University and development laboratories measure devices on wafers by hand and can't justify an automatic machine. We want to sell them a manual wafer probe station: a bench machine that lands two needles on a device's pads under a microscope.

1. Sixty a year. It sits in the middle of the market: price counts, but not at the expense of steady contact.
2. It holds 150 mm wafers, 0.675 mm thick, and loose chips down to 5 mm square, using the laboratory's vacuum: 6 l/min at 0.65 bar below ambient, 6 mm tube. The face under the wafer is flat within 20 µm.
3. With the needles set, any point in a 90 × 90 mm field can be brought under them. The wafer turns fully round, with ±4° of fine adjustment.
4. Each needle (0.51 mm shank) adjusts finely over 8 mm in three directions. Needle carriers can be placed freely and lifted off.
5. One hand movement under 15 N raises both needles at least 6 mm. They stay where they are left, and come back down at the same height.
6. Mounted samples up to 40 mm tall can also be probed and seen.
7. It carries our bought stereo zoom head: 76 mm mount, 100 mm working distance. The head moves clear for loading.
8. Connections: SMA at each needle, BNC for bias to the wafer's back, up to 400 V, and a 4 mm ground socket.
9. A hand resting on a needle carrier (50 N) lowers its needle by no more than 0.1 mm. End stops survive 100 N on a lever and 2 N m on a knob.
10. At every setting it fits a dark box 600 wide, 650 deep and 600 high, leads and camera aside. Two people carry it: 35 kg at most.
11. No mains supply; 15 to 35 °C.

We have general machining, sheet metal and assembly in house, and regular suppliers for castings, mouldings, extrusions, springs, gears, heat treatment, plating, painting and catalogue parts.

# The design

**Fifty microns**

The contact sets the scale for everything vertical. A 0.51 mm tungsten needle with 13 mm of reach has a stiffness of 3EI/L³ = 3 × 400 000 × 0.0033 / 2197 ≈ 1.8 N/mm. Pressed 0.05 mm past first touch, it bears with about 0.09 N. A height error of 0.05 mm therefore doubles the contact force or loses it.

The other loads are hands: 50 N resting on a needle carrier, 100 N on a lever at its stop, 2 N m on a knob at its stop.

**Wafer moves, needles stay**

Either the wafer steps under fixed needles, or the needles step over a fixed wafer. In the second case the microscope has to follow them through 90 mm both ways. So the wafer moves, and needles and microscope keep their relation.

The stage has two crossed axes, each with two size 12 profile rails, four blocks and a Tr10 × 2 screw. Travel is 100 × 100, ended by the bearing blocks. The Y screw rides on the X carriage, so its knob travels along a slot in the front wall. A bush on a tongue of the carriage steadies the shaft just behind that slot. With 100 N sideways at the middle of the knob's grip, the 4.96 mm neck sees 100 × 19.5 / 12.0 = 163 MPa. The X knob stands further out from its bush in the wall, and its shaft sees 100 × 22.5 / 12.0 = 188 MPa. The 304 shafts yield near 215. With 2 N m at a stop as well, they see √(163² + 3 × 83²) = 217 and √(188² + 3 × 83²) = 237 MPa. The height knob's shaft, also of 304, sees 100 × 29 / 12.0 = 242 MPa from the sideways load alone. That stays open: all three need a stronger steel before release.

The base is a box: an 8 mm floor plate, a 6 mm deck, four corner posts and 3 mm sheet walls. Twelve pillars with M6 through bolts stand under the deck's loads: lift walls, posts and microscope stand. The deck is open in the middle for the chuck.

**Holding and biasing the wafer**

The chuck is 145 mm across, so a 150 wafer overhangs 2.5 mm for tweezers. It is aluminium, lapped to 10 µm, then plated with nickel and gold. It stands on three steatite standoffs 12 mm high, so nothing bends the lapped face and the bias stays off the frame. Under each standoff a threaded sleeve trims the height by ±0.5 mm, which squares the face to its axis.

Vacuum and bias reach it through one hollow brass stem, turning in a fixed acetal union with a sprung contact pin. A PTFE liner insulates the stem from the spindle.

A small chip covers only the centre hole and leaves three ring grooves open. Each groove is fed by one 0.5 mm orifice, which leaks 0.196 mm² × 198 m/s × 0.8 ≈ 1.9 l/min. Three take 5.6 of the pump's 6 l/min. That is also why the needle carriers aren't held by vacuum. Each has a ring magnet turned between two steel shoes, on a magnetic stainless skin.

For angle, the chuck turns freely by its carrier. A thumb screw then locks it to an arm, and a micrometer pushes that arm at a radius of 62 mm. Ten millimetres of travel give ±4.6°.

**Lifting without losing the height**

Both carriers stand on one platen, and the platen lifts. Guiding it only at the rear, with one jack there, would be simplest. But a ball bush 59 long with 0.04 play allows 0.68 mrad, and at the carriers, 231 mm ahead of the guide posts, that is 0.16 mm. This already breaks the 0.1 limit. So the platen stands on four M10 × 1 jacks, and the two 25 mm posts only guide it. A toothed belt, run in a U round the opening, turns all four from one knob. Travel is 40 mm, at the price of forty turns.

The quick lift sits below the jacks: four cams under four rollers, turned by one lever and two tie rods. A plain eccentric of 4 mm throw would do, but 5° off its dead centre it stands 4 × (1 − cos 5°) = 0.015 mm out, and it needs half a turn. My cam has a round base, a flat flank and a nose. The roller reaches the base circle 5° before the lever's stop, so the stop's position doesn't matter. In 110° it lifts 8 mm and settles at 7.6, 15° past centre.

I estimate the lifted mass at about 10.7 kg. Two springs carry some 40 N of it at mid lift, leaving 65 N × 8.4 mm/rad ≈ 0.55 N m at the steepest, plus 0.2 for the lever's own weight. A sprung acetal block adds about 2.1 N m of drag, so the lever stays put anywhere. At the grip, 357 mm out, the hand feels 2.85 / 0.357 ≈ 8 N.

The lever rod is the hard-worked piece. With 100 N at its very end it bends with 100 × 372 / 49.9 = 745 MPa at the hub. That rules out ordinary stainless, so it is 17-4PH hardened at 480 °C.

**Six slides, one drawing**

Each positioner needs three axes. One slide serves all of them: crossed rollers, 10 mm of travel, a micrometer at 0.5 mm a turn, and a spring that holds the anvil on the spindle. At six a station I make 360 slides a year from one set of jigs. The needle sits in a brass core, insulated inside an aluminium body that screens it, with the SMA jack at the side.

**Following the needles with the microscope**

Focus travel is 50 mm by rack and pinion. With the stand down, the focal plane covers 133 to 183 mm above the bench. The top of a 40 mm sample lies at 206, so the whole stand also slides up 30 mm in its column and reaches 213. A twin-rod boom draws the head 80 mm forward over the needles and parks it with the lens's tip just behind a wafer that is wound forward.

**Making sixty**

No pattern or mould pays at this volume with these shapes. Plates and blocks are milled from 6061 ground plate and bar, with bearing seats bored in the same set-up as the faces they must agree with. The base's walls and the skirts are flat laser-cut 5052, countersunk, with no bends. Spindle, jack screws, knobs and chuck are turned. I buy rails, lead screws, bearings, ball bushes, roller ways, micrometer heads, belt, pulleys, valve, connectors and the zoom head.

**Order of building**

Rails and stage go onto the floor plate first. The rotary post and chuck are built on the bench and lowered in. Corner posts, rear wall, hose, wires, pillars and deck follow, then lever shaft, brake and cams. The platen is built upside down with jacks, belt and lift frame, and lowered with its pulleys loose. The three jacks without the knob are turned until all four rollers bear and the platen is parallel to the deck. Only then are the pulleys locked, and the guide and lift posts bolted where their bushes have put them. Stand, remaining walls, positioners and head come last.

**Against the list**

1. Volume: suits the processes. Price: not costed.
2. Wafer: met, on a 145 mm chuck. Tube: met, with a 6 mm push-in inlet. Flatness: drawn at 10 µm against 20, but plated after lapping, so the finished face is to be measured. Small chips: to be tested, as the pump has little in hand; if they slip, the ring orifices must shrink.
3. Field 100 × 100 against 90 × 90, full turn, ±4.6° against ±4°: met. That field is 57% of a 150 wafer; for the rim, chuck, carriers and boom must be reset.
4. Needle travel 10 mm against 8 on three axes, carriers free: met.
5. Lift 7.6 mm against 6, about 8 N against 15, stays put with 2.1 N m of drag against 0.75: met by calculation. Return height: to be tested.
6. Tall samples: met; tips reach 45 mm above the chuck and focus 47. The needle holder clears the sample by only 2 mm.
7. Head mount: met, with a 76 mm bore. Parking: clear for a wafer slid in from the front; the head still overhangs its rear edge, about 70 mm up at the least. The buyer is to be asked whether that will do; if not, the stand must move back and the boom be longer by as much.
8. Connectors: met. Insulation at 400 V: to be tested. The chuck can be touched, so high bias belongs in an interlocked dark box. Each station is therefore to be packed with a bought safety switch for the door of the laboratory's box, which isn't in the model yet. Its tongue goes on the door, and drawing it out forces the contacts apart. Wired to the bias instrument's interlock, it cuts the high bias when the box is opened. Until it is fitted and tried, the manual limits the bias to 42 V.
9. Resting hand: I estimate 0.06 mm, to be tested. It is inside the limit but more than the needle's normal 0.05, so nobody should lean there while measuring. Stops: to be tested. The lever rod holds at the hub's mouth, at 745 of 1170 MPa. Its shoulder and M6 tail, which alone turn the shaft, aren't worked out yet; if they yield, the hub must be pinned to the shaft. The shafts of the stage and height knobs need a stronger steel before release, and their M3 set screws need a sum. If one tooth of the focus pinion takes all of 2 N m, it sees about 250 MPa. That is above the yield of 304, so the pinion is made of the lever rod's hardened 17-4PH, which yields near 1170. The same 2000 / 5 = 400 N at the tip of one rack tooth, 1.125 mm high and 1.2 thick at its root, bends it with 400 × 1.125 / 2.4 ≈ 190 MPa. Brass bar can yield from about 170, so the rack is C45 steel, which yields near 340. The 400 N also catches the M3 focus stop screw about 2 mm out from the housing and bends its core with 400 × 2 / 1.33 ≈ 600 MPa; stainless screws yield at 450, so both stop screws are class 12.9, which yields near 1080.
10. Size: met at 531 × 562, and 522 high with stand and focus fully up, in a box of 600 × 650 × 600. Mass: I estimate about 31 kg, to be weighed.
11. No mains: met. Temperature range: to be tested.

design.py (build123d, millimetres) builds the pieces and their assembly, and ends with product, the parts list, where each made piece names the folder of its shop programs. Its other words: bodies: what moves as one, the first standing still; joins: how the copies of a body hold; joints: a tree, each at 0 in the pose drawn; stops: copies that meet at the end of a range; loops: pins that close a linkage; couples: gears, screws, belts and cables; followers: pushed along until they touch; springs: their two ends; order: each copy with the way it comes from, and how far; show: about six seconds of the product at work; carries: the load of its use; yearly: how many are made in a year; spec: the ratings, loads, sizes and flows of such a product; tools: tool points with their payload; harnesses: wires and cables with their ends, holds and runs, cut to length; tolerances: datums, sizes and fits that matter, by piece. Part 1 of 6:

FILE: design.py
"""Manual wafer probe station for 150 mm wafers: XY stage, vacuum chuck, lifting platen, two positioners, zoom microscope."""

import math
from contextlib import contextmanager

from build123d import *


UP, DOWN, RIGHT, LEFT, BACK, FRONT = (0, 0, 1), (0, 0, -1), (1, 0, 0), (-1, 0, 0), (0, 1, 0), (0, -1, 0)
SIDES = (1, -1)  # right, then left

# Metric screws, by thread diameter
PITCH = {2: 0.4, 2.5: 0.45, 3: 0.5, 4: 0.7, 5: 0.8, 6: 1, 8: 1.25}
CLEARANCE = {2: 2.4, 2.5: 2.9, 3: 3.4, 4: 4.5, 5: 5.5, 6: 6.6}
CAP_HEAD = {2: 3.8, 2.5: 4.5, 3: 5.5, 4: 7, 5: 8.5, 6: 10}  # ISO 4762
CAP_KEY = {2: 1.5, 2.5: 2, 3: 2.5, 4: 3, 5: 4, 6: 5}
COUNTERBORE = {2: 4.2, 2.5: 5, 3: 6, 4: 8, 5: 10}
SINK = {4: 5, 5: 5.5}  # the counterbore's usual depth
LARGE_WASHER = {3: (3.2, 9, 0.8), 4: (4.3, 12, 1), 5: (5.3, 15, 1), 6: (6.4, 18, 1.6)}  # ISO 7093: bore, outside, thickness
WASHER = {6: (6.4, 12, 1.6), 8: (8.4, 16, 1.6)}  # ISO 7089
SUNK_HEAD = 2.24  # ISO 10642, times the thread
SUNK_KEY = {3: 2, 4: 2.5, 5: 3}
SET_KEY = {2: 0.9, 3: 1.5, 4: 2}  # ISO 4026
G_EIGHTH, G_PITCH = 9.728, 0.907  # ISO 228 G1/8
# Ball bearings: bore, outside, width, inner ring's outside
BEARING = {"608": (8, 22, 7, 12.5), "625": (5, 16, 5, 8.5), "F686": (6, 13, 5, 8), "6804": (20, 32, 7, 23.8)}
BEARING_FLANGE = {"F686": (15, 1.1)}
SEAT_GRIP, JOURNAL_GRIP = 0.01, 0.005  # their seats are bored so much under (M7), their journals turned so much over (k5)
BUSH_GRIP = 0.02  # plain bushes are sold so much over, and the seats of the large ball bushes bored so much under
DOWEL_GRIP = 0.01  # ISO 2338 dowels are sold so much over (m6)
SHAFT_PLAY = 0.02  # off a shaft that turns in a plain bearing
SHIM_T = 1
LOCKED = ", thread lock"  # ends the name of a screw that is set with it
# Miniature profile rails of size 12, and their blocks; GUIDE_H is the height of both
RAIL_W, RAIL_H, RAIL_WAIST, RAIL_PITCH, RAIL_SINK, GUIDE_H = 12, 8, 10, 25, 4.5, 13
BLOCK_W, BLOCK_L, BLOCK_STEEL, BLOCK_GAP, BLOCK_BOLTS, BLOCK_THREAD = 27, 34.7, 21.7, 3, (15, 20), 3.5

# Base
BASE_W, BASE_D, CORNER_R = 500, 468, 4
FOOT_H, FOOT_INSET = 10, 40
FLOOR_T, WALL_H, DECK_T = 8, 67, 6
SHEET_T, SEAM = 3, 0.2  # walls and skirts, and the gap at their edges
SHEET_SCREW_EDGE = 10  # from the top and bottom of a wall or skirt
FLOOR_Z = FOOT_H + FLOOR_T
WALL_Z = FLOOR_Z + WALL_H / 2
DECK_Z = FLOOR_Z + WALL_H + DECK_T
POST, POST_FACE, POST_SCREW, POST_BOLT = 30, 15, 23, 13  # side; from the corner to the seam, the wall screws, the end screws
WELL_X, WELL_FRONT, WELL_BACK = 131, -180, 100  # opening in the deck
SLOT_L, SLOT_W, WALL_BUSH_D = 210, 5.6, 7
PILLAR_D = 16
# Pockets that leave ribs under the floor plate: x from, x to, y from, y to
FLOOR_POCKETS = [(x, x + 77, *ys) for x in (-232, 155) for ys in ((-172, -37), (-13, 172))] + [(-122, 122, -216, -130), (-108, 108, -100, 0), (-122, 122, 30, 145)]
FLOOR_POCKET_DEPTH, POCKET_R = 5.5, 10
VALVE_X, SOCKET_X, SOCKET_PITCH = -195, -165, 19  # on the rear wall
BULKHEAD_OUT, BULKHEAD_IN, VALVE_L, VALVE_BALL, SOCKET_L, SOCKET_TAG = 11, 18, 32, 12.5, 22, 30  # each from its seat
BNC_THREAD, BNC_PITCH, BNC_L, BNC_CUP, BNC_TAG_T, BNC_TAG_R, BNC_TAG_L = 9.5, 0.794, 9, 15, 0.5, 10, 9  # 3/8"-32 panel jack and its solder tag
CLIP_D, CLIP_BAND, CLIP_REACH = 6, 1.2, 11  # two clips hold hose and bias wire
FLOOR_CLIP_AT, CARRIAGE_CLIP_Y = (-145, 120), 28
EARTH_AT, EARTH_DECK_AT, BOND_DECK_AT, BOND_PLATEN_AT = (-90, 170), (-190, 160), (-80, 215), (-80, 140)
LUG_T = 0.8  # of a ring terminal, and of the lock washer under it

# XY stage
STAGE_Y = -50  # the middle of the travel, and of the platen's opening
STAGE_TRAVEL = 100
STAGE_SCREW_D, STAGE_LEAD, STAGE_SHAFT_D = 10, 2, 5.95  # Tr10 x 2, and its plain end toward the knob; both ends lie inside its 7.5 core
LOCK_NUT_M, LOCK_NUT_PITCH, LOCK_NUT_H, LOCK_THREAD = 6, 0.75, 3, 9
STAGE_RAIL_L, STAGE_BLOCK_AT = 195, 28
X_RAIL_AT, Y_RAIL_AT = 65, 50
X_SCREW_Y, SCREW_RISE = -60, 27  # each screw's axis lies SCREW_RISE over the plate that carries it
CARRIAGE_W, X_CARRIAGE_T, Y_CARRIAGE_D, Y_CARRIAGE_T = 130, 6, 100, 8
SUPPORT_W, SUPPORT_L, SUPPORT_TOP, SUPPORT_BOLT, SUPPORT_SINK = 40, 16, 11, 14, 14
SUPPORT_BORE, SUPPORT_RECESS = BEARING["F686"][1] - SEAT_GRIP, BEARING_FLANGE["F686"][0] + 1
THRUST_BUSH = (6, 10, 6, 14, 2)  # bore, outside, length, flange, its thickness; it bears the 1.1 kN of a knob forced against a stop
X_SPAN = (CARRIAGE_W + STAGE_TRAVEL) / 2  # to the bearing blocks, which stop the carriages
Y_SPAN = (Y_CARRIAGE_D + STAGE_TRAVEL) / 2
NUT_W, NUT_H, NUT_L, NUT_SPRING, NUT_TAIL, NUT_BOLT, Y_NUT_AT = 30, 16, 20, 9, 14, 10.5, 25
BEAM_W, BEAM_H, ARCH_R, BEAM_BOLTS = 14, 22, 6, (-75, 25, 75)
X_CARRIAGE_Z = FLOOR_Z + GUIDE_H
BEAM_Z = X_CARRIAGE_Z + X_CARRIAGE_T
X_SCREW_Z, Y_SCREW_Z = FLOOR_Z + SCREW_RISE, BEAM_Z + SCREW_RISE
Y_CARRIAGE_Z = BEAM_Z + BEAM_H + GUIDE_H
STAGE_Z = Y_CARRIAGE_Z + Y_CARRIAGE_T
BLOCK_SINK = 3  # counterbore of the screws into rail blocks
KNOB_D, KNOB_T, KNOB_HUB_D, KNOB_SHAFT, KNOB_GRIP, KNOB_SET = 48, 15, 18, 5, 15, 3.5
SHORT_HUB, LONG_HUB = 7, 14
KNOB_END_D, KNOB_FLAT = KNOB_SHAFT - 0.04, KNOB_SHAFT / 2 - 0.5  # of the shaft's end, and from its axis to the flat
X_KNOB_X, Y_KNOB_Y = BASE_W / 2 + 2, -BASE_D / 2 - 1  # where the hubs begin
X_KNOB_NECK, Y_KNOB_NECK = 9, 5  # so far before its hub each shaft steps down to pass the wall
STEADY_AT, TONGUE_W, TONGUE_R = 171, 48, 8  # on a tongue of the X carriage, a bush steadies the Y shaft just behind the slot

# Rotary post and chuck; heights from the post's foot
ROTARY_D, ROTARY_H, ROTARY_FLANGE_D, ROTARY_FLANGE_T, ROTARY_FLAT, ROTARY_NECK = 48, 47, 76, 6, 22, 44
LEVEL_GAP, LEVEL_BOLT_R, LEVEL_PULL, LEVEL_PUSH = 1, 31.5, 110, 92  # three push-pull pairs tilt post, union and chuck as one; the first pair's angles
ROTARY_BEARINGS, ROTARY_WINDOW, BRUSH_RISE = (25, 40), 16, 36
SPINDLE_D, SPINDLE_COLLAR_D, SPINDLE_COLLAR_T = BEARING["6804"][0] + JOURNAL_GRIP, 23.5, 1
SPINDLE_END, SPINDLE_BORE, SPINDLE_PILOT, DRUM_D, DRUM_H, DRUM_PLAY, NECK_PLAY = 22, 13, 18, 40, 9, 0.06, 0.1
CARRIER_T, CARRIER_BOLT_R, STANDOFF_R, STANDOFF_D, STANDOFF_H, STANDOFF_THREAD, STANDOFF_SINK = 8, 15, 46, 10, 12, 4.5, 2.5
# Each standoff stands on a threaded sleeve in the carrier. The three are turned from below until the chuck's face runs true within 0.01; the screws through them lock them
TRIM_M, TRIM_PITCH, TRIM_L, TRIM_RANGE, TRIM_EDGE, TRIM_SLOT_W, TRIM_SLOT_DEPTH = 6, 0.5, 5, 0.5, 0.2, 1.5, 1  # TRIM_RANGE: either way
STANDOFF_ROOM, TRIM_WASHER_ROOM = STANDOFF_D + 1, LARGE_WASHER[3][1] + 1
ROTARY_PILOT = BEARING["6804"][1] + 1  # centres the union in the post, so that the stem runs true in its seal
UNION_D, UNION_H, UNION_FLAT, UNION_SET, UNION_DIMPLE, PORT_RISE, CONTACT_RISE = ROTARY_PILOT - 0.05, 21.5, 13, 12, 13.5, 7, 17.5
UNION_FLOOR, UNION_RELIEF, UNION_RELIEF_D, PORT_M, PORT_BORE, INSERT_D, INSERT_L = 4, CONTACT_RISE - 2.2, SPINDLE_BORE + 1, 5, 3.3, 6, 6
UNION_EDGE, UNION_DIMPLE_D, FITTING_L, CONTACT_L = 0.8, 4.1, 16.7, 28
STEM_D, STEM_L, STEM_PLAY, STEM_SEALS, STEM_GROOVE_D, STEM_GROOVE_W = 10, 65, 0.05, (3, 62.5), 7.6, 2  # for O-rings 7 x 1.5
STEM_FOOT_D, STEM_FOOT_L = 9.7, 10  # in the union only its O-ring touches
STEM_M, STEM_PITCH, STEM_THREAD, STEM_RELIEF_D, STEM_RELIEF_W = 5, 0.5, 4.5, 4.2, 1.1
STEM_BORE, STEM_STEP, STEM_THROAT = 5, 20, 2.5
CIRCLIP_GROOVE_D, CIRCLIP_GROOVE_W = 19, 1.3  # DIN 471
WAFER_D, WAFER_T = 150, 0.675  # SEMI M1
CHUCK_D, CHUCK_T, CHUCK_FLATNESS = WAFER_D - 5, 8, 0.01  # the wafer's rim stands free for tweezers
BOSS_D, BOSS_H, BOSS_SOCKET, PASSAGE_D, PLUG_L = 18, 8, 6, 3, 5  # the stem's seat under the chuck, and the passage to the grooves
CHUCK_GROOVES, GROOVE_W, GROOVE_DEPTH = (20, 42, 56), 1.5, 0.3  # under 50, 100 and 150 wafers
ORIFICE_D, CENTRE_ORIFICE_D = 0.5, 0.8
POST_Z = STAGE_Z + LEVEL_GAP
SPINDLE_Z = POST_Z + ROTARY_H + SPINDLE_COLLAR_T  # underside of its drum
CARRIER_Z = SPINDLE_Z + DRUM_H
STANDOFF_Z = CARRIER_Z + CARRIER_T
CHUCK_Z = STANDOFF_Z + STANDOFF_H
WAFER_Z = CHUCK_Z + CHUCK_T
STEM_SEAT = BOSS_SOCKET - BOSS_H  # from the chuck's underside
LINER_L, LINER_FLANGE_T = STANDOFF_Z - POST_Z - SPINDLE_END + 2, STANDOFF_H - BOSS_H - 0.2

# Theta: a thumb screw locks an arm to the spindle's drum, and a micrometer swings the arm, 0.46 degrees a turn
THETA_RING_D, THETA_RING_H, THETA_BOSS, THETA_ARM_W, THETA_ARM_T, THETA_REACH = 54, CARRIER_Z - POST_Z - ROTARY_NECK - 0.2, 38, 22, 5, 70
THETA_R, THETA_PIN, THETA_PIN_L, THETA_TRAVEL, THETA_RISE = 62, 8, 20, 10, 32
THETA_PIN_SEAT, THETA_SWING = THETA_PIN - 0.02, math.degrees(math.asin(THETA_TRAVEL / 2 / THETA_R))
SHOE_W, SHOE_BACK, SHOE_POCKET, SHOE_FLOOR, SHOE_R, LOCK_RISE, LOCK_SCREW_L = 10, 25.5, 26, 4, 3, 8.5, 50  # heights from the arm's underside
FORK_LEFT, FORK_RIGHT, FORK_ROOT, FORK_LOW, FORK_TOP, FORK_BOLT, FORK_BOLT_RISE, FORK_SINK = -15, 25, 36, 24, 39, 5, 35, 4
THETA_SPRING_X, THETA_SPRING_Y = -8, -48  # its pin in the arm

# Platen
PLATEN_W, PLATEN_FRONT, PLATEN_BACK = 445, -216, 167
PLATEN_Z, PLATEN_T, SKIN_T = 175, 12, 1.5  # PLATEN_Z: its underside
PLATEN_D, PLATEN_Y = PLATEN_BACK - PLATEN_FRONT, (PLATEN_BACK + PLATEN_FRONT) / 2
PLATEN_TOP = PLATEN_Z + PLATEN_T + SKIN_T
OPENING_R, THROAT_X, MOUTH_X = 98, 50, 101
PLATEN_POCKETS = [(x, x + 78, -196, -142) for x in (-190, 112)]  # only ahead of the jacks: it is solid under the positioners
PLATEN_POCKET_DEPTH = 7
SKIN_SCREW_X, SKIN_SCREW_Y = 201, -191  # they keep the bonded skin from peeling at the wings' tips
SKIRT_H, SKIRT_POST, SKIRT_FACE, SKIRT_SCREW, SKIRT_BOLT, SKIRT_SLOT = 66, 20, 8, 14, 8, 16
SKIRT_Z = PLATEN_Z - SKIRT_H / 2
SKIRT_END = PLATEN_W / 2 - SKIRT_FACE - SEAM
CLEAT_X, CLEAT_W, CLEAT_D, CLEAT_H, CLEAT_BOLT = 176, 24, 12, 16, 7
GUIDE_X, GUIDE_Y, GUIDE_D, GUIDE_L = 128, 192, 25, 134
GUIDE_BLOCK_W, GUIDE_BLOCK_H, GUIDE_LIP, GUIDE_BOLT = 52, 73, 20, 16
GUIDE_BUSH = (GUIDE_D, 40, 59)
GUIDE_SEAT, KEEPER_R = GUIDE_BUSH[1] - BUSH_GRIP, 24  # two washers under the block keep its ball bush in
CAP_D, CAP_H = 34, 17
CAP_ROOM, CAP_ROOM_DEPTH = CAP_D + 1, 8  # in the guide block, for the top of its travel

# Quick lift: the lever turns four cams under the lift frame
LIFT_WALL_X, LIFT_WALL_T, LIFT_WALL_H = 133, 12, 58
LIFT_WALL_FRONT, LIFT_WALL_STEP, LIFT_WALL_LOW, LIFT_WALL_BACK = -200, -183, 35, 140
LIFT_WALL_BOLTS, LIFT_POCKET_DEPTH, LIFT_WALL_BEVEL = (-120, 30), 8, 1.5
CROSS_WALL_Y, CROSS_WALL_T, CROSS_WALL_H, CROSS_WALL_BOLTS = 95, 6, 48, (27, 42)
SHAFT_Y, SHAFT_Z, SHAFT_D, FRONT_CAM_Y = 124, 110, 12, -150
SHAFT_BUSH_D, SHAFT_BUSH_FLANGE, SHAFT_PIN = 18, 24, 4
LEVER_SWING, CAM_DWELL = 110, 5  # the cams set the platen down at zero slope, CAM_DWELL before the lever's stop; raised, they stand 15 degrees past centre
PIVOT_D, PIVOT_L, CRANK_PIN_L, SHOULDER_PLAY = 8, 10, 6, 0.2  # the shoulder screws of the front cams (ISO 7379) and of the tie rods
PIVOT_M, PIVOT_THREAD, PIVOT_TAP_DEPTH, PIVOT_CORE_DEPTH = 6, 11, 9.6, 11.2
PIVOT_X = LIFT_WALL_X + LIFT_WALL_T + 2 * WASHER[PIVOT_M][2]  # on two washers, a pivot ends blind in its wall
CAM_R, QUICK_LIFT, CAM_T, CAM_X = 17, 8, PIVOT_L - SHOULDER_PLAY, PIVOT_X + SHOULDER_PLAY / 2
CRANK_R, CRANK_ANGLE = 17.5, 90 + LEVER_SWING / 2
CRANK = (CRANK_R * math.cos(math.radians(CRANK_ANGLE)), CRANK_R * math.sin(math.radians(CRANK_ANGLE)))
TIE_T, TIE_W, TIE_EYE, TIE_BORE = CRANK_PIN_L - SHOULDER_PLAY, 6, 9, 5.03
DOG_X, DOG_T, DOG_TOE, DOG_TOE_R, DOG_SOLE = 126, 12, 12, 5, 1  # close to the wall, so that it does not bend the shaft
BRAKE_AT, BRAKE_W, BRAKE_NOSE, BRAKE_HINGE, BRAKE_HEEL, BRAKE_TOP, BRAKE_FOOT_T, BRAKE_SLIT = 95, 24, -24, 10, 26, 15, 10, 6
BRAKE_BOLTS = (-16, 18)  # through the spring, and through the foot
BRAKE_SPRING, BRAKE_SPRING_FREE, BRAKE_SPRING_COILS = (14, 2.5, 18), 22, 3.5
ROLLER_Z = SHAFT_Z + CAM_R + BEARING["625"][1] / 2
BAR_X, BAR_W, BAR_WAIST, BAR_T, BAR_FRONT, BAR_BACK = 158, 50, 28, 12, -160, 142
BAR_TOP = ROLLER_Z + BAR_T / 2
CROSS_BAR_L, CROSS_BAR_H, CROSS_BAR_T, CROSS_BOLTS = 400, 25, 8, (176, 194)
LIFT_POST_X, LIFT_POST_Y, LIFT_POST_L = 188, -25, 59
LIFT_BUSH = (10, 19, 29)
LIFT_SEAT, ROLLER_SPACER = LIFT_BUSH[1] + 0.04, 2  # these ball bushes are set in retaining compound
LIFT_SPRING = (25, 1.6, BAR_TOP - BAR_T - DECK_Z)  # outside, wire, fitted length
LIFT_SPRING_FREE, LIFT_SPRING_COILS = 62, 5  # 25 N each
HUB_X, HUB_D, HUB_T, SHAFT_END, SHAFT_FLAT = 224, 36, 20, 241, 5
LEVER_X, SHAFT_FLAT_X = HUB_X + HUB_T / 2, HUB_X + 4
LEVER_D, LEVER_REACH, GRIP_D, GRIP_L, GRIP_THREAD = 8, 324, 12, 66, 14
LEVER_M, LEVER_TAIL, LEVER_HOLE = 6, HUB_D / 2 - 1, 6.2  # the rod's tail passes through the shaft into the far side of the hub

# Fine height: one belt turns four jack screws
HEIGHT_RANGE, JACK_D, JACK_PITCH = (-5, 35), 10, 1  # at its lowest the needles reach the bare chuck with half of the Z slides' travel in hand
JACK_JOURNAL_D, JACK_END_THREAD, JACK_KNOB_HOLE = BEARING["608"][0] + JOURNAL_GRIP, 9, 8
JACK_COLLAR_D, JACK_COLLAR_H, JACK_RELIEF_D, JACK_RELIEF_W = 14, 2, 8.5, 3  # only the knob's jack has stops, so that the belt never takes a hand's torque
JACK_EDGE, JACK_CENTRE, HEIGHT_KNOB_Z = 0.6, 3, PLATEN_TOP + 1
JACK_TAIL_D, JACK_TAIL_L, JACK_FLATS = 7.5, 5, 6  # leads the other three into their nuts, and takes the spanner that levels the platen
JACK_X, JACK_BACK, FRONT_JACK_X, JACK_FRONT = 193, 111, 173, -125.5  # the front pair stands close to the positioners and to the rollers
JACKS = [(side * x, y) for side in SIDES for x, y in ((JACK_X, JACK_BACK), (FRONT_JACK_X, JACK_FRONT))]  # the first carries the knob
PULLEY_TEETH, BELT_PITCH, PULLEY_L, BELT_W = 20, 2, 16, 6  # GT2
PULLEY_R = PULLEY_TEETH * BELT_PITCH / (2 * math.pi)
BELT_BACK, BELT_LAND = 0.376, 0.254  # either side of the pitch line
PULLEY_Z = PLATEN_Z - 1 - PULLEY_L
JACK_NUT_Z = PULLEY_Z - JACK_COLLAR_H + HEIGHT_RANGE[0]  # its top, on which the collar stops
JACK_NUT_D, JACK_NUT_L, JACK_FLANGE_D, JACK_BOLT, JACK_LEAD_IN = 15, 14, 30, 11.5, 0.4
JACK_THREAD = JACK_COLLAR_H + HEIGHT_RANGE[1] - HEIGHT_RANGE[0] + JACK_NUT_L
IDLER_D, IDLER_FLANGE_D, IDLER_FLANGE_T, IDLER_LIP_D = 26, 30, 1, 19  # a flanged wheel on each idler's bearing keeps the belt in the pulleys' plane
IDLER_R, IDLER_JOURNAL_D = IDLER_D / 2 + BELT_BACK, BEARING["608"][0] + JOURNAL_GRIP
IDLER_X, IDLER_Y, IDLER_THROW, IDLER_L, IDLER_FOOT = JACK_X - PULLEY_R - IDLER_R, 94, 1.2, 9, 12
# The belt runs in a U round the platen's opening: its wheels, clockwise; the idlers bear on its back
BELT_WHEELS = [*[(at, PULLEY_R) for at in JACKS[:2]], *[((side * IDLER_X, IDLER_Y), -IDLER_R) for side in SIDES], *[(at, PULLEY_R) for at in JACKS[:1:-1]]]

# Positioners: x runs outward from the base's inner edge, z up from the platen
POSITIONERS = [Pos(100, -39, PLATEN_TOP), Pos(-106, -35, PLATEN_TOP) * Rot(0, 0, 180)]
MAGNET_BASE_L, MAGNET_BASE_W, MAGNET_BASE_H, BASE_BEVEL = 82, 54, 10, 2
# A magnet turns between two steel shoes. Poles across them, its flux passes the platen and pulls with about 80 N; poles along them, they short it, under 5 N
POLE_H, POLE_GAP, POLE_LAND, MAGNET_D, MAGNET_BORE, MAGNET_SEAT = 5, 4, 1, 30, 4.2, 30.5
MAGNET_T, MAGNET_SWING = POLE_H - POLE_LAND, 100  # each stop lies 5 degrees past centre
ROTOR_X, ROTOR_R, ROTOR_T, ROTOR_ARM, ROTOR_ARM_W = 62, 16.5, 2, 47, 6
ROTOR_PIN, ROTOR_BORE, ROTOR_ROOM = 4, 4.1, ROTOR_T + 0.2
POLE_BOLT_XS, POLE_BOLT_Y = (8, 52), 17.5
# Crossed roller ways of size 1: width of a pair of rails, width and height of one, its holes from its back, their pitch and thread length
VEE_PAIR, VEE_W, VEE_H, VEE_HOLE, VEE_PITCH, VEE_THREAD = 8.5, 3.9, 4, 1.8, 10, 2.6
VEE_ROLLER, CAGE_ROLLERS, CAGE_PITCH, CAGE_L, CAGE_T, CAGE_H = 1.5, 10, 2.5, 26.5, 0.4, 3.5
# One slide serves all three axes: x along its ways, y toward the micrometer's side, z from its underside
SLIDE_W, SLIDE_PLATE, SLIDE_RIB, SLIDE_GAP, SLIDE_TRAVEL = 40, 7, 10, 0.3, 10
SLIDE_H, SLIDE_CHANNEL, VEE_Y = 2 * SLIDE_PLATE + VEE_H, SLIDE_RIB + 2 * VEE_PAIR, (SLIDE_RIB + VEE_PAIR) / 2
SLIDE_BOLT, SLIDE_BOLT_AT, SLIDE_BOLT_GRIP, VEE_BOLT_SINK = 2.5, 16, 4, 2.5
PRELOAD_XS, PRELOAD_Z, PRELOAD_ROOM = (-10, 0, 10), 9.5, 0.2  # set screws press one rail against its rollers
SPRING_GROOVE, SPRING_PIN, SPRING_PIN_L, BASE_PIN_X, TABLE_PIN_X = 5, 2, 10, 17, 13
SLIDE_SPRING = (4, 0.5, BASE_PIN_X + TABLE_PIN_X + SPRING_PIN)  # its length inside the hooks, which bear on the pins' far faces
SLIDE_SPRING_FREE, SLIDE_SPRING_COILS = 21, 29  # pulls with 3 to 8 N
MICROMETER_Y, MICROMETER_Z, MICROMETER_PITCH, MICROMETER_STEM, MICROMETER_SPINDLE = 27.5, 10, 0.5, 9.5, 5
SCALE_D, SCALE_END, THIMBLE_D, THIMBLE_EDGE, THIMBLE_FLOOR, THIMBLE_END = 10, 30, 13, 18, 36, 45  # from the end of the stem
BRACKET_X, BRACKET_L, BRACKET_OUT, BRACKET_TOP, BRACKET_BOLT_Z, BRACKET_SINK = 7.5, 11, 34.5, SLIDE_H - SLIDE_GAP, 3, 2.5
ANVIL_X, ANVIL_L, ANVIL_OUT, ANVIL_LOW, ANVIL_RELIEF, ANVIL_BOLT_Z, ANVIL_SINK = 12, 8, 31, 6, 2, 12.5, 2.3
SIDE_PITCH, SIDE_THREAD = 5, 4.7  # of the M2 screws in the slide's sides
ANVIL_THREAD = 3.7  # the anvil's holes end short of the shoulder that the fixed rail lies on
LOCK_Z, LOCK_GAP, LOCK_BOLT, LOCK_BOLT_Z = 4, 0.1, 6, 14
LOCK_PLATE_L, LOCK_PLATE_LOW, LOCK_PLATE_TOP, LOCK_PLATE_T = 28, 0.5, 17, 1.5
RISER_T, BRIDGE_X, BRIDGE_T, BRIDGE_EDGE = 4, 16, 8, 0.5
STACK_X, STACK_Z = MAGNET_BASE_L - SLIDE_W / 2, MAGNET_BASE_H + RISER_T
BRIDGE_TOP = STACK_Z + 2 * SLIDE_H + BRIDGE_T
Z_SLIDE_Z, ARM_PLATE_X = BRIDGE_TOP - SLIDE_W / 2, BRIDGE_X - SLIDE_H
X_SLIDE, Y_SLIDE = Pos(STACK_X, 0, STACK_Z), Pos(STACK_X, 0, STACK_Z + SLIDE_H) * Rot(0, 0, -90)
Z_SLIDE = Plane((BRIDGE_X, 0, Z_SLIDE_Z), DOWN, LEFT).location
ARM_PLATE_T, CLIP_SCREW_AT, SPARE_HOLE_ZS = 7, (-12, 46), (28, 34)
ARM_X, ARM_LEG, ARM_T, ARM_LOW, ARM_HIGH, ARM_BOLTS = -42, 10, 8, 20, 35, (23.5, 31.5)
HOLDER_Z, HOLDER_H, HOLDER_W, HOLDER_END, SIGNAL_X = -11, 9, 10, -80, -52
# The holder is coaxial: a brass core in an insulating sleeve, screened by the body; from the holder's end
SLEEVE_D, SLEEVE_IN, SLEEVE_OUT, SLEEVE_SETS = 6, 23, 5, (8, 19)
CORE_D, CORE_GRIP, CORE_IN, CORE_OUT, CORE_ROOM, NOSE_D = 3, 0.03, 31, 9, 4.4, 6
SIGNAL_THREAD, SIGNAL_PITCH, SIGNAL_REACH, SIGNAL_PIN = 5, 0.5, 2.8, 1.3
NEEDLE_D, NEEDLE_L, NEEDLE_BEND, NEEDLE_REACH, NEEDLE_GAP = 0.51, 22, 45, 13, SLIDE_TRAVEL / 2  # a bent cantilever: 0.09 N at 0.05 of overdrive
NEEDLE_BORE, NEEDLE_BORE_L, NEEDLE_SET, NEEDLE_SET_AT, NEEDLE_DOG = 1, 7, 2, 7, 1  # a dog-point screw presses it on the floor of its bore
NEEDLE_SEAT, NEEDLE_CORE, NEEDLE_THREAD = (NEEDLE_BORE - NEEDLE_D) / 2, NOSE_D / 2 + 0.3, 2.65
NEEDLE_DROP = PLATEN_TOP + HOLDER_Z - NEEDLE_SEAT - WAFER_Z - NEEDLE_GAP

# Microscope stand and focus mount
BED_W, BED_FRONT, BED_BACK, BED_T, BED_BOLT_X, BED_BOLTS = 96, 151, 257, 10, 41, (160, 220)
STAND_W, STAND_T, STAND_Z = 60, 10, DECK_Z + BED_T
STAND_X = (STAND_W - STAND_T) / 2
STAND_FRONT, LEG_FRONT, LEG_BACK, STAND_KNEE, STAND_SHOULDER = 83, 200, 249, 207, 285
LEG_W, LEG_Y, STAND_BEVEL = LEG_BACK - LEG_FRONT, (LEG_FRONT + LEG_BACK) / 2, 1
# The legs slide in the ways of a column, each under a thumb screw: raised, the stand lets the focus follow the needles over the platen's whole travel
STAND_LIFT, CLAMP_RISE, CLAMP_L, CLAMP_THREAD = 30, 46, 25, 15
COLUMN_FRONT_H, COLUMN_BACK_H, COLUMN_LIP, COLUMN_WAY, COLUMN_PLAY = 74, 52, 6, 4, 0.1
COLUMN_W, COLUMN_WAY_W = STAND_W - 2 * STAND_T - COLUMN_PLAY, LEG_W + COLUMN_PLAY
COLUMN_ARCH_W, COLUMN_ARCH_H, COLUMN_BOLTS = 34, 36, (12, 23.5)
FOCUS_Z, FOCUS_H, FOCUS_TRAVEL = 298, 64, 50
# The mount draws out on a twin-rod boom, from its parking place to 25 beyond the middle of the platen's opening
BOOM_TRAVEL, BOOM_D, BOOM_ROD_Z, BOOM_SOCKET, BOOM_BUSH_D, BOOM_BUSH_L = 80, 12, 17, 2, 14, 15
BOOM_BLOCK_Y, BOOM_BLOCK_L, BOOM_BLOCK_W, BOOM_BLOCK_H, BOOM_BOLT, BOOM_SINK = 114, 54, STAND_W - 2 * STAND_T, 54, 18, 5.5
BOOM_L = BOOM_SOCKET + BOOM_BLOCK_Y + BOOM_BLOCK_L // 2 - STAND_FRONT + BOOM_TRAVEL
BOOM_PAD_D, BOOM_PAD_L, BOOM_LOCK_L = 4.8, 5, 20
FOCUS_Y, FOCUS_SLIDE_T, FOCUS_SLIDE_R = 61, 12, 2  # FOCUS_Y: where slide and housing part
DOVETAIL_W, DOVETAIL_H, DOVETAIL_ANGLE, GIB_T, GIB_SCREW_Z = 26, 5.5, 60, 2, 24
DOVETAIL_FLARE = 1 / math.tan(math.radians(DOVETAIL_ANGLE))
MODULE, PINION_TEETH, PINION_AT, PINION_SHAFT, PINION_L, PINION_BUSH_D = 0.5, 20, 14, 8, 106, 12
PINION_THREAD, PINION_PITCH, PINION_END_D = (35, 46), 1, 6.7  # each knob screws on, and its set screw bears on the plain end
PINION_R, BACKLASH = MODULE * PINION_TEETH / 2, 0.04
TOOTH_PITCH = math.pi * MODULE
RACK_GAPS = 2 * math.ceil(FOCUS_TRAVEL / 2 / TOOTH_PITCH + 1) + 1  # a whole tooth beyond each end of the travel
RACK_LAND = RACK_GAPS // 2 * TOOTH_PITCH  # from the last gap on, both ends are cut down to the teeth's root and take the screws
RACK_W, RACK_SEAT, RACK_SINK, RACK_BOLT_Z, FOCUS_STOP_X, FOCUS_STOP_Z = 10, 2, 4, 29, 9.5, 10
RACK_SHIM_W, RACK_SHIM_T = 9.5, 0.3  # for the backlash with the gib set, its thickness is picked from 0.2 to 0.4, in steps of 0.025
FOCUS_KNOB_D, FOCUS_KNOB_L, FOCUS_KNOB_X = 43, 28, 31
OPTIC_Y, RING_Z, RING_D, RING_H, RING_BORE = 5, 335, 88, 27, 76  # the usual 76 holder; RING_Z: its top
RING_NECK_W, RING_BOLT_X, RING_LEAD_IN = 56, 22, 2

# Zoom head, from its axis at the top of the ring
EYE_X, EYE_Y, EYE_Z, EYE_TILT, EYE_D, EYE_DEPTH, EYE_CAP, EYE_COLLAR = 30, -105, 102, 45, 37, 41, 6, 6
EYE_PLANE = Pos(0, EYE_Y, EYE_Z) * Rot(EYE_TILT, 0, 0)
FACE_W, FACE_H, FACE_R, FACE_RIM, FACE_CREASE, FACE_SHOULDER, HEAD_SHOULDER = 115, 50, 26, 2.5, 23, 2, 12
COVER_W, COVER_LOW, COVER_TOP, COVER_T, COVER_CORNER = 108, -21.5, 18, 4, 5
# Prism housing behind its face: y and z of the lower edge, of the upper edge, width, lower corner radius, the crease's drop below the top
HEAD_ROWS = [(-68, 41, -40, 91, 119, 28, 17), (-42, 32, -15, 92, 115, 26, 9), (-10, 36, 8, 92, 106, 25, 6), (18, 48, 24, 90, 96, 19, 9), (36, 59, 37, 86, 83, 10, 13), (47, 67, 47, 81, 40, 4, 8)]
NECK_FRONT, NECK_BACK, NECK_W, NECK_BACK_W, NECK_R, NECK_H, HEAD_WALL = -46, 55, 92, 62, 27, 85, 4
ZOOM_Y, ZOOM_Z, ZOOM_D, ZOOM_BARREL, ZOOM_SEAM, ZOOM_END, ZOOM_SWING = -32, 30, 30, 61, 68, 78, 300
OBJECTIVE_D, OBJECTIVE_KNEE, OBJECTIVE_TIP_D, OBJECTIVE_L = 70, 52, 57, 77
CAMERA_Y, CAMERA_Z, CAMERA_D, CAMERA_H, C_MOUNT, C_MOUNT_L = 33, 93, 41, 34, 25.4, 4.5
PATH_ROD_Y, PATH_ROD_Z, PATH_BOSS_END, PATH_GRIP, PATH_ROD_END, PATH_TRAVEL = 20, 34, 49, 56, 69, 12
WORKING_DISTANCE = 100
LENS_X, LENS_D, LENS_ZS, BARREL_TOP = 11, 16, (-70, -35, 0, 36), 44


# ---------------------------------------------------------------- places and features


def facing(way, *points):
    """A place at each point, its z along way; on upright faces its y points up."""
    x_dir = RIGHT if way in (UP, DOWN) else Vector(UP).cross(Vector(way))
    return [Plane(point, x_dir, way).location for point in points]


def square(x, y, z=0):
    """Four points, counter-clockwise from the rear right."""
    return [(x, y, z), (-x, y, z), (-x, -y, z), (x, -y, z)]


def circle(radius, count, z=0, start=0):
    angles = [math.radians(start + 360 * k / count) for k in range(count)]
    return [(radius * math.cos(a), radius * math.sin(a), z) for a in angles]


def within(frames, places):
    """Each of the places in each of the frames."""
    return [frame * place for frame in frames for place in places]


def slab(x0, x1, y0, y1, z0, z1, mode=Mode.ADD):
    with Locations((x0, y0, z0)):
        Box(x1 - x0, y1 - y0, z1 - z0, align=Align.MIN, mode=mode)


def rod(d, z0, z1, mode=Mode.ADD):
    with Locations((0, 0, (z0 + z1) / 2)):
        Cylinder(d / 2, z1 - z0, mode=mode)


def hexagon(across, z0, z1, mode=Mode.ADD):
    outline = Wire.make_polygon(circle(across / math.sqrt(3), 6, z0))
    add(Solid.extrude(Face(outline), (0, 0, z1 - z0)), mode=mode)


def drilled(d, depth, places):
    with Locations(*places):
        rod(d, -depth, 0, Mode.SUBTRACT)


def tapped(m, depth, places):
    """A blind thread, with its core hole three pitches deeper. A thread right through is drilled() at its major diameter."""
    drilled(m, depth, places)
    drilled(m - PITCH[m], depth + 3 * PITCH[m], places)


def counterbored(m, depth, sink, places):
    drilled(CLEARANCE[m], depth, places)
    drilled(COUNTERBORE[m], sink, places)


def countersunk(m, depth, places):
    drilled(CLEARANCE[m], depth, places)
    with Locations(*places):
        Cone(m / 2, SUNK_HEAD * m / 2, (SUNK_HEAD - 1) * m / 2, align=(Align.CENTER, Align.CENTER, Align.MAX), mode=Mode.SUBTRACT)


def pocketed(pockets, depth):
    """Pockets in the underside."""
    for x0, x1, y0, y1 in pockets:
        outline = Face(Wire.make_polygon([(x0, y0), (x1, y0), (x1, y1), (x0, y1)]))
        extrude(outline.fillet_2d(POCKET_R, outline.vertices()), depth, UP, mode=Mode.SUBTRACT)


def rims(builder, *ends):
    """The outer edges of the lowest (0) and highest (-1) face."""
    faces = builder.faces().filter_by(Plane.XY).sort_by(Axis.Z)
    return [edge for end in ends for edge in faces[end].outer_wire().edges()]


def rail_holes(length, z=0):
    count = (length - 10) // RAIL_PITCH + 1
    return [Pos((k - (count - 1) / 2) * RAIL_PITCH, 0, z) for k in range(count)]


def block_holes(z):
    return facing(UP, *square(BLOCK_BOLTS[0] / 2, BLOCK_BOLTS[1] / 2, z))


# ---------------------------------------------------------------- standard parts


def make_cap_screw(m, length):
    with BuildPart() as screw:
        rod(CAP_HEAD[m], 0, m)
        rod(m, -length, 0)
        chamfer(rims(screw, 0, -1), m / 10)
        hexagon(CAP_KEY[m], 0.45 * m, m, Mode.SUBTRACT)
    return screw.part


def make_sunk_screw(m, length):
    with BuildPart() as screw:
        rod(m, -length, 0)
        chamfer(rims(screw, 0), m / 10)
        Cone(m / 2, SUNK_HEAD * m / 2, (SUNK_HEAD - 1) * m / 2, align=(Align.CENTER, Align.CENTER, Align.MAX))
        hexagon(SUNK_KEY[m], -0.44 * m, 0, Mode.SUBTRACT)
    return screw.part


def make_button_screw(m, length):
    radius, height, rim = 0.95 * m, 0.55 * m, 0.08 * m  # ISO 7380
    with BuildPart() as screw:
        with BuildSketch(Plane.XZ):
            with BuildLine():
                Polyline((0.45 * m, height), (0, height), (0, 0), (radius, 0), (radius, rim))
                RadiusArc((0.45 * m, height), (radius, rim), m)
            make_face()
        revolve(axis=Axis.Z)
        rod(m, -length, 0)
        chamfer(rims(screw, 0), m / 10)
        hexagon(SUNK_KEY[m], 0.4 * height, height, Mode.SUBTRACT)
    return screw.part


def make_set_screw(m, length):
    with BuildPart() as screw:
        rod(m, -length, 0)
        chamfer(rims(screw, 0), 0.12 * m)
        hexagon(SET_KEY[m], -0.39 * min(length, 1.25 * m), 0, Mode.SUBTRACT)
    return screw.part


def make_dog_screw(m, length, dog):
    plain = make_set_screw(m, length - dog)
    with BuildPart() as screw:  # ISO 4028
        add(plain)
        rod(m / 2, -length, dog - length)
    return screw.part


def make_shoulder_screw(d, length, m, thread, head, height):
    with BuildPart() as screw:
        rod(m, -thread, 0)
        rod(d, 0, length)
        rod(head, length, length + height)
        chamfer(rims(screw, 0, -1), m / 10)
        hexagon(d / 2, length + height / 2, length + height, Mode.SUBTRACT)
    return screw.part


def make_thumb_screw(m, length, head, height, collar, rim):
    with BuildPart() as screw:
        rod(head, height - rim, height)
        chamfer(rims(screw, 0, -1), 0.4)
        rod(collar, 0, height)
        rod(m, -length, 0)
        chamfer(rims(screw, 0), m / 10)
    return screw.part


def make_nut(m, across, height):
    with BuildPart() as nut:
        hexagon(across, 0, height)
        rod(m, 0, height, Mode.SUBTRACT)
    return nut.part


def make_ring(bore, outside, height):
    with BuildPart() as ring:
        rod(outside, 0, height)
        rod(bore, 0, height, Mode.SUBTRACT)
    return ring.part


def make_coil_spring(outside, wire, length):
    return make_ring(outside - 2 * wire, outside, length)


def make_insert():
    with BuildPart() as insert:
        rod(INSERT_D, -INSERT_L, 0)
        rod(PORT_M, -INSERT_L, 0, Mode.SUBTRACT)
    return insert.part


def make_pin(d, length, edge=0.3):
    with BuildPart() as pin:
        rod(d, 0, length)
        chamfer(rims(pin, 0, -1), edge)
    return pin.part


def make_spring_pin(d, length):
    with BuildPart() as pin:
        rod(d, 0, length)
        chamfer(rims(pin, 0, -1), d / 10)
        rod(0.6 * d, 0, length, Mode.SUBTRACT)
        slab(-0.06 * d, 0.06 * d, 0, d, 0, length, Mode.SUBTRACT)
    return pin.part


def make_disc_spring():
    with BuildPart() as disc:  # DIN 2093 C 16, at its free height
        with BuildSketch(Plane.XZ):
            Polygon((8, 0), (8, DISC_T), (4.1, DISC_H), (4.1, DISC_H - DISC_T), align=None)
            fillet(vertices(), 0.05)
        revolve(axis=Axis.Z)
    return disc.part


def make_earth_washer():
    with BuildPart() as washer:  # its teeth bite through the anodising
        rod(8, 0, LUG_T)
        rod(4.3, 0, LUG_T, Mode.SUBTRACT)
        with PolarLocations(4, 8):
            Box(2, 1, 2 * LUG_T, mode=Mode.SUBTRACT)
    return washer.part


def make_inner_ring(number):
    bore, _, width, race = BEARING[number]
    return make_ring(bore, race, width)


def make_outer_ring(number):
    _, outside, width, race = BEARING[number]
    with BuildPart() as ring:
        rod(outside, 0, width)
        if number in BEARING_FLANGE:
            flange, lip = BEARING_FLANGE[number]
            rod(flange, width - lip, width)
        chamfer(rims(ring, 0, -1), 0.3)
        rod(race + 0.4, 0, width, Mode.SUBTRACT)
    return ring.part


def make_flanged_bush(bore, outside, length, flange, lip):
    with BuildPart() as bush:
        rod(outside + BUSH_GRIP, lip - length, 0)
        rod(flange, 0, lip)
        chamfer(rims(bush, 0, -1), 0.3)
        rod(bore + 0.04, lip - length, lip, Mode.SUBTRACT)
    return bush.part


def make_ball_bush(shaft, outside, length):
    with BuildPart() as bush:
        rod(outside, 0, length)
        chamfer(rims(bush, 0, -1), outside / 50)
        drilled(0.6 * outside + 0.4 * shaft, 1, facing(UP, (0, 0, length)) + facing(DOWN, (0, 0, 0)))  # end seals
        rod(shaft + 0.04, 0, length, Mode.SUBTRACT)
    return bush.part


def make_o_ring(bore, cord):
    with BuildPart() as ring:
        Torus((bore + cord) / 2, cord / 2)
    return ring.part


def make_circlip():
    with BuildPart() as clip:  # DIN 471 20 x 1.2
        with BuildSketch():
            with Locations((0, 0.5)):
                Circle(11.5)
            with Locations((0, -11)):
                RectangleRounded(11.6, 5, 1.5)
                Rectangle(3.6, 8, mode=Mode.SUBTRACT)
                with GridLocations(7.6, 1, 2, 1):
                    Circle(1, mode=Mode.SUBTRACT)
            Circle(CIRCLIP_GROOVE_D / 2, mode=Mode.SUBTRACT)
        extrude(amount=1.2)
    return clip.part


def rail_section(play):
    w, n, h = RAIL_W / 2 + play, RAIL_WAIST / 2 + play, RAIL_H
    flank = [(w, -play), (w, 0.45 * h), (n, 0.58 * h), (n, 0.68 * h), (w, 0.8 * h), (w, h + play)]
    with BuildSketch(Plane.YZ) as section:
        Polygon(*flank, *[(-y, z) for y, z in flank[::-1]], align=None)
    return section.sketch


def make_rail(length):
    section = rail_section(0)
    with BuildPart() as rail:
        extrude(section, length / 2, both=True)
        drilled(3.5, RAIL_H, rail_holes(length, RAIL_H))
        drilled(COUNTERBORE[3], RAIL_SINK, rail_holes(length, RAIL_H))
    return rail.part


def make_rail_block():
    section, half = rail_section(0.05), BLOCK_W / 2
    with BuildPart() as block:
        slab(-BLOCK_STEEL / 2, BLOCK_STEEL / 2, -half, half, BLOCK_GAP, GUIDE_H)
        slab(-BLOCK_L / 2, BLOCK_L / 2, 0.4 - half, half - 0.4, BLOCK_GAP, GUIDE_H - 0.5)  # end caps with wipers
        extrude(section, BLOCK_L / 2, both=True, mode=Mode.SUBTRACT)
        drilled(3, BLOCK_THREAD, block_holes(GUIDE_H))
    return block.part


def make_foot():
    with BuildPart() as foot:
        Cone(10.5, 12.5, FOOT_H, align=(Align.CENTER, Align.CENTER, Align.MAX))
        fillet(rims(foot, 0), 1.5)
        rod(23, -2, 0, Mode.SUBTRACT)
    return foot.part


def make_foot_stud():
    with BuildPart() as stud:
        rod(23, -2, 0)
        rod(6, 0, 18)
        chamfer(rims(stud, -1), 0.6)
    return stud.part


def make_push_in_fitting(tube, thread, reach, across, height):
    with BuildPart() as fitting:
        rod(thread, -reach, 0)
        hexagon(across, 0, 4)
        rod(tube + 5.8, 0, height - 2.2)
        rod(tube + 1.9, 0, height)
        rod(tube + 4, height - 1.1, height)  # release collar
        rod(thread / 2, -reach, height, Mode.SUBTRACT)
        rod(tube + 0.2, 2, height, Mode.SUBTRACT)
    return fitting.part


def make_bulkhead():
    with BuildPart() as union:  # G1/8 female outside, 4 mm push-in inside
        hexagon(17, 0, BULKHEAD_OUT)
        rod(12, 2 - BULKHEAD_IN, 0)
        rod(8, -BULKHEAD_IN, 0)
        rod(G_EIGHTH, 3, BULKHEAD_OUT, Mode.SUBTRACT)
        rod(3, -BULKHEAD_IN, 3, Mode.SUBTRACT)
        rod(4.2, -BULKHEAD_IN, -3, Mode.SUBTRACT)
    return union.part


def make_valve_body():
    with BuildPart() as body:  # the passage runs along z from the seat of the male end, the stem along y
        rod(G_EIGHTH, -7, 0)
        rod(16, 0, VALVE_L)
        hexagon(17, 0, 5)
        hexagon(17, VALVE_L - 9.5, VALVE_L)
        with Locations(*facing(BACK, (0, 0, VALVE_BALL))):
            rod(10, 0, 15.5)
            rod(5.2, 0, 15.5, Mode.SUBTRACT)
            Sphere(4.35, mode=Mode.SUBTRACT)
        rod(5.5, -7, VALVE_L, Mode.SUBTRACT)
        rod(G_EIGHTH, VALVE_L - 7.5, VALVE_L, Mode.SUBTRACT)
        drilled(2, 2, facing(RIGHT, (8, 0, VALVE_BALL)))
    return body.part


def make_valve_handle():
    with BuildPart() as handle:  # ball, stem and T handle, about the ball's centre
        Sphere(4.25)
        rod(5, 0, 16)
        with BuildSketch(Plane.XY.offset(15.8)):
            Circle(5)
            SlotOverall(22, 5.5, rotation=90)
        extrude(amount=9.2)
        fillet(rims(handle, -1), 0.8)
        drilled(5.5, 10, facing(BACK, (0, 5, 0)))
    return handle.part


def make_socket_body():
    with BuildPart() as body:  # 4 mm safety socket
        rod(14.5, 0, 2.5)
        chamfer(rims(body, -1), 0.5)
        rod(12, -SOCKET_L, 0)
        rod(8.6, -13.5, 2.5, Mode.SUBTRACT)
        rod(6.4, -13.5, 2.5)
        rod(4.2, -SOCKET_L, 2.5, Mode.SUBTRACT)
        rod(5, -SOCKET_L, -1.5, Mode.SUBTRACT)
    return body.part


def make_socket_contact():
    with BuildPart() as contact:
        rod(5, -SOCKET_L, -1.5)
        rod(4, -20, -1.5, Mode.SUBTRACT)
        slab(-2.4, 2.4, -0.4, 0.4, -SOCKET_TAG, -SOCKET_L)
    return contact.part


def make_bnc_jack():
    with BuildPart() as jack:  # IEC 61169-8
        rod(12.7, 0, 2)
        rod(9.65, 2, 13)
        with Locations(*facing(RIGHT, (0, 0, 8.8))):  # bayonet studs
            Cylinder(1, 11)
        rod(8.35, 4.6, 13, Mode.SUBTRACT)
        rod(4.7, 4.6, 9.7)
        rod(1.35, 4.6, 9.7, Mode.SUBTRACT)
        rod(BNC_THREAD, -BNC_L, 0)
        rod(2, -BNC_CUP, 0)
    return jack.part


def make_bnc_tag():
    with BuildPart() as tag:
        rod(13, 0, BNC_TAG_T)
        slab(-2, 2, 0, BNC_TAG_R, 0, BNC_TAG_T)
        slab(-2, 2, BNC_TAG_R - BNC_TAG_T, BNC_TAG_R, 0, BNC_TAG_L)
        rod(BNC_THREAD + 0.2, 0, BNC_TAG_T, Mode.SUBTRACT)
    return tag.part


def make_p_clip():
    with BuildPart() as clip:
        with BuildSketch(Plane.XZ):
            Rectangle(CLIP_REACH + 5, 2 * CLIP_BAND, align=Align.MIN)
            with Locations((0, CLIP_D / 2 + CLIP_BAND)):
                Circle(CLIP_D / 2 + CLIP_BAND)
                Circle(CLIP_D / 2, mode=Mode.SUBTRACT)
        extrude(amount=5, both=True)
        drilled(4.4, 2 * CLIP_BAND, facing(UP, (CLIP_REACH, 0, 2 * CLIP_BAND)))
    return clip.part


# ---------------------------------------------------------------- base

ALONG_Y = Rot(0, 0, 90)
FLOOR_CLIP = Pos(*FLOOR_CLIP_AT) * ALONG_Y
LIFT_WALL_MID = LIFT_WALL_X + LIFT_WALL_T / 2
# One pillar and bolt under each load on the deck: lift walls, lift and guide posts, stand bed
WALL_PILLARS = [(side * LIFT_WALL_MID, y) for side in SIDES for y in LIFT_WALL_BOLTS]
POST_PILLARS = [(side * x, y) for x, y in ((LIFT_POST_X, LIFT_POST_Y), (GUIDE_X, GUIDE_Y)) for side in SIDES]
BED_PILLARS = [(side * BED_BOLT_X, y) for side in SIDES for y in BED_BOLTS]
PILLARS = WALL_PILLARS + POST_PILLARS + BED_PILLARS


def corner_bolts(z):
    return square(BASE_W / 2 - POST_BOLT, BASE_D / 2 - POST_BOLT, z)


def feet(z):
    return facing(UP, *square(BASE_W / 2 - FOOT_INSET, BASE_D / 2 - FOOT_INSET, z))

def x_rails(z):
    return [Pos(0, STAGE_Y + side * X_RAIL_AT, z) for side in SIDES]


def make_floor_plate():
    with BuildPart() as plate:
        with BuildSketch():
            RectangleRounded(BASE_W, BASE_D, CORNER_R)
        extrude(amount=FLOOR_T)
        pocketed(FLOOR_POCKETS, FLOOR_POCKET_DEPTH)
        countersunk(5, FLOOR_T, facing(DOWN, *corner_bolts(0)))
        drilled(CLEARANCE[6], FLOOR_T, facing(UP, *[(x, y, FLOOR_T) for x, y in PILLARS]))
        # Tapped right through: feet, rails, bearing blocks, hose clip and earth screw
        drilled(6, FLOOR_T, feet(FLOOR_T))
        drilled(3, FLOOR_T, within(x_rails(FLOOR_T), rail_holes(STAGE_RAIL_L)))
        drilled(4, FLOOR_T, within([Pos(0, X_SCREW_Y)], facing(UP, *square(X_SPAN + SUPPORT_L / 2, SUPPORT_BOLT, FLOOR_T))))
        drilled(4, FLOOR_T, [FLOOR_CLIP * Pos(CLIP_REACH, 0, FLOOR_T), Pos(*EARTH_AT, FLOOR_T)])
    return plate.part


def make_deck():
    with BuildPart() as deck:
        with BuildSketch():
            RectangleRounded(BASE_W, BASE_D, CORNER_R)
            with Locations((0, (WELL_FRONT + WELL_BACK) / 2)):
                RectangleRounded(2 * WELL_X, WELL_BACK - WELL_FRONT, 6, mode=Mode.SUBTRACT)
        extrude(amount=DECK_T)
        countersunk(5, DECK_T, facing(UP, *corner_bolts(DECK_T)))
        drilled(CLEARANCE[6], DECK_T, facing(UP, *[(x, y, DECK_T) for x, y in PILLARS]))
        drilled(CLEARANCE[5], DECK_T, facing(UP, *[(side * LIFT_WALL_MID, WELL_BACK, DECK_T) for side in SIDES]))
        drilled(5, DECK_T, facing(UP, *[(BRAKE_AT, SHAFT_Y + y, DECK_T) for y in BRAKE_BOLTS]))
        drilled(4, DECK_T, facing(UP, (*BOND_DECK_AT, DECK_T), (*EARTH_DECK_AT, DECK_T)))
    return deck.part


def rebated_post(side, face, screw, bolt, m, height):
    """A corner post, its outer corner on the z axis, rebated on two faces for the sheets that are screwed to it."""
    with BuildPart() as post:
        slab(-side, 0, -side, 0, 0, height)
        fillet(post.edges().filter_by(Axis.Z).sort_by_distance((0, 0, 0))[0], CORNER_R)
        slab(-side, -face, -SHEET_T, 0, 0, height, Mode.SUBTRACT)
        slab(-SHEET_T, 0, -side, -face, 0, height, Mode.SUBTRACT)
        for z in (SHEET_SCREW_EDGE, height - SHEET_SCREW_EDGE):
            tapped(3, 6, facing(BACK, (-screw, -SHEET_T, z)) + facing(RIGHT, (-SHEET_T, -screw, z)))
        tapped(m, 12, facing(UP, (-bolt, -bolt, height)))
    return post.part


def make_corner_post():
    blank = rebated_post(POST, POST_FACE, POST_SCREW, POST_BOLT, 5, WALL_H)
    with BuildPart() as post:
        add(blank)
        tapped(5, 12, facing(DOWN, (-POST_BOLT, -POST_BOLT, 0)))
    return post.part


def wall_screws(span):
    return facing(UP, *square(span / 2 - POST_SCREW, WALL_H / 2 - SHEET_SCREW_EDGE))


def wall_sheet(span):
    """A wall of the base, its outer face on z = 0."""
    Box(span - 2 * (POST_FACE + SEAM), WALL_H - 2 * SEAM, SHEET_T, align=(Align.CENTER, Align.CENTER, Align.MAX))
    countersunk(3, SHEET_T, wall_screws(span))


def make_front_wall():
    with BuildPart() as wall:
        wall_sheet(BASE_W)
        with BuildSketch():
            with Locations((0, Y_SCREW_Z - WALL_Z)):
                SlotOverall(SLOT_L, SLOT_W)
        extrude(amount=-SHEET_T, mode=Mode.SUBTRACT)
    return wall.part


def make_right_wall():
    with BuildPart() as wall:
        wall_sheet(BASE_D)
        drilled(WALL_BUSH_D, SHEET_T, [Pos(X_SCREW_Y, X_SCREW_Z - WALL_Z)])
    return wall.part


def make_left_wall():
    with BuildPart() as wall:
        wall_sheet(BASE_D)
    return wall.part


def make_rear_wall():
    with BuildPart() as wall:
        wall_sheet(BASE_W)
        drilled(12.2, SHEET_T, [Pos(-x, 0) for x in (VALVE_X, SOCKET_X + SOCKET_PITCH)])
        drilled(BNC_THREAD + 0.2, SHEET_T, [Pos(-SOCKET_X, 0)])
    return wall.part


def make_pillar():
    return make_ring(CLEARANCE[6], PILLAR_D, WALL_H)
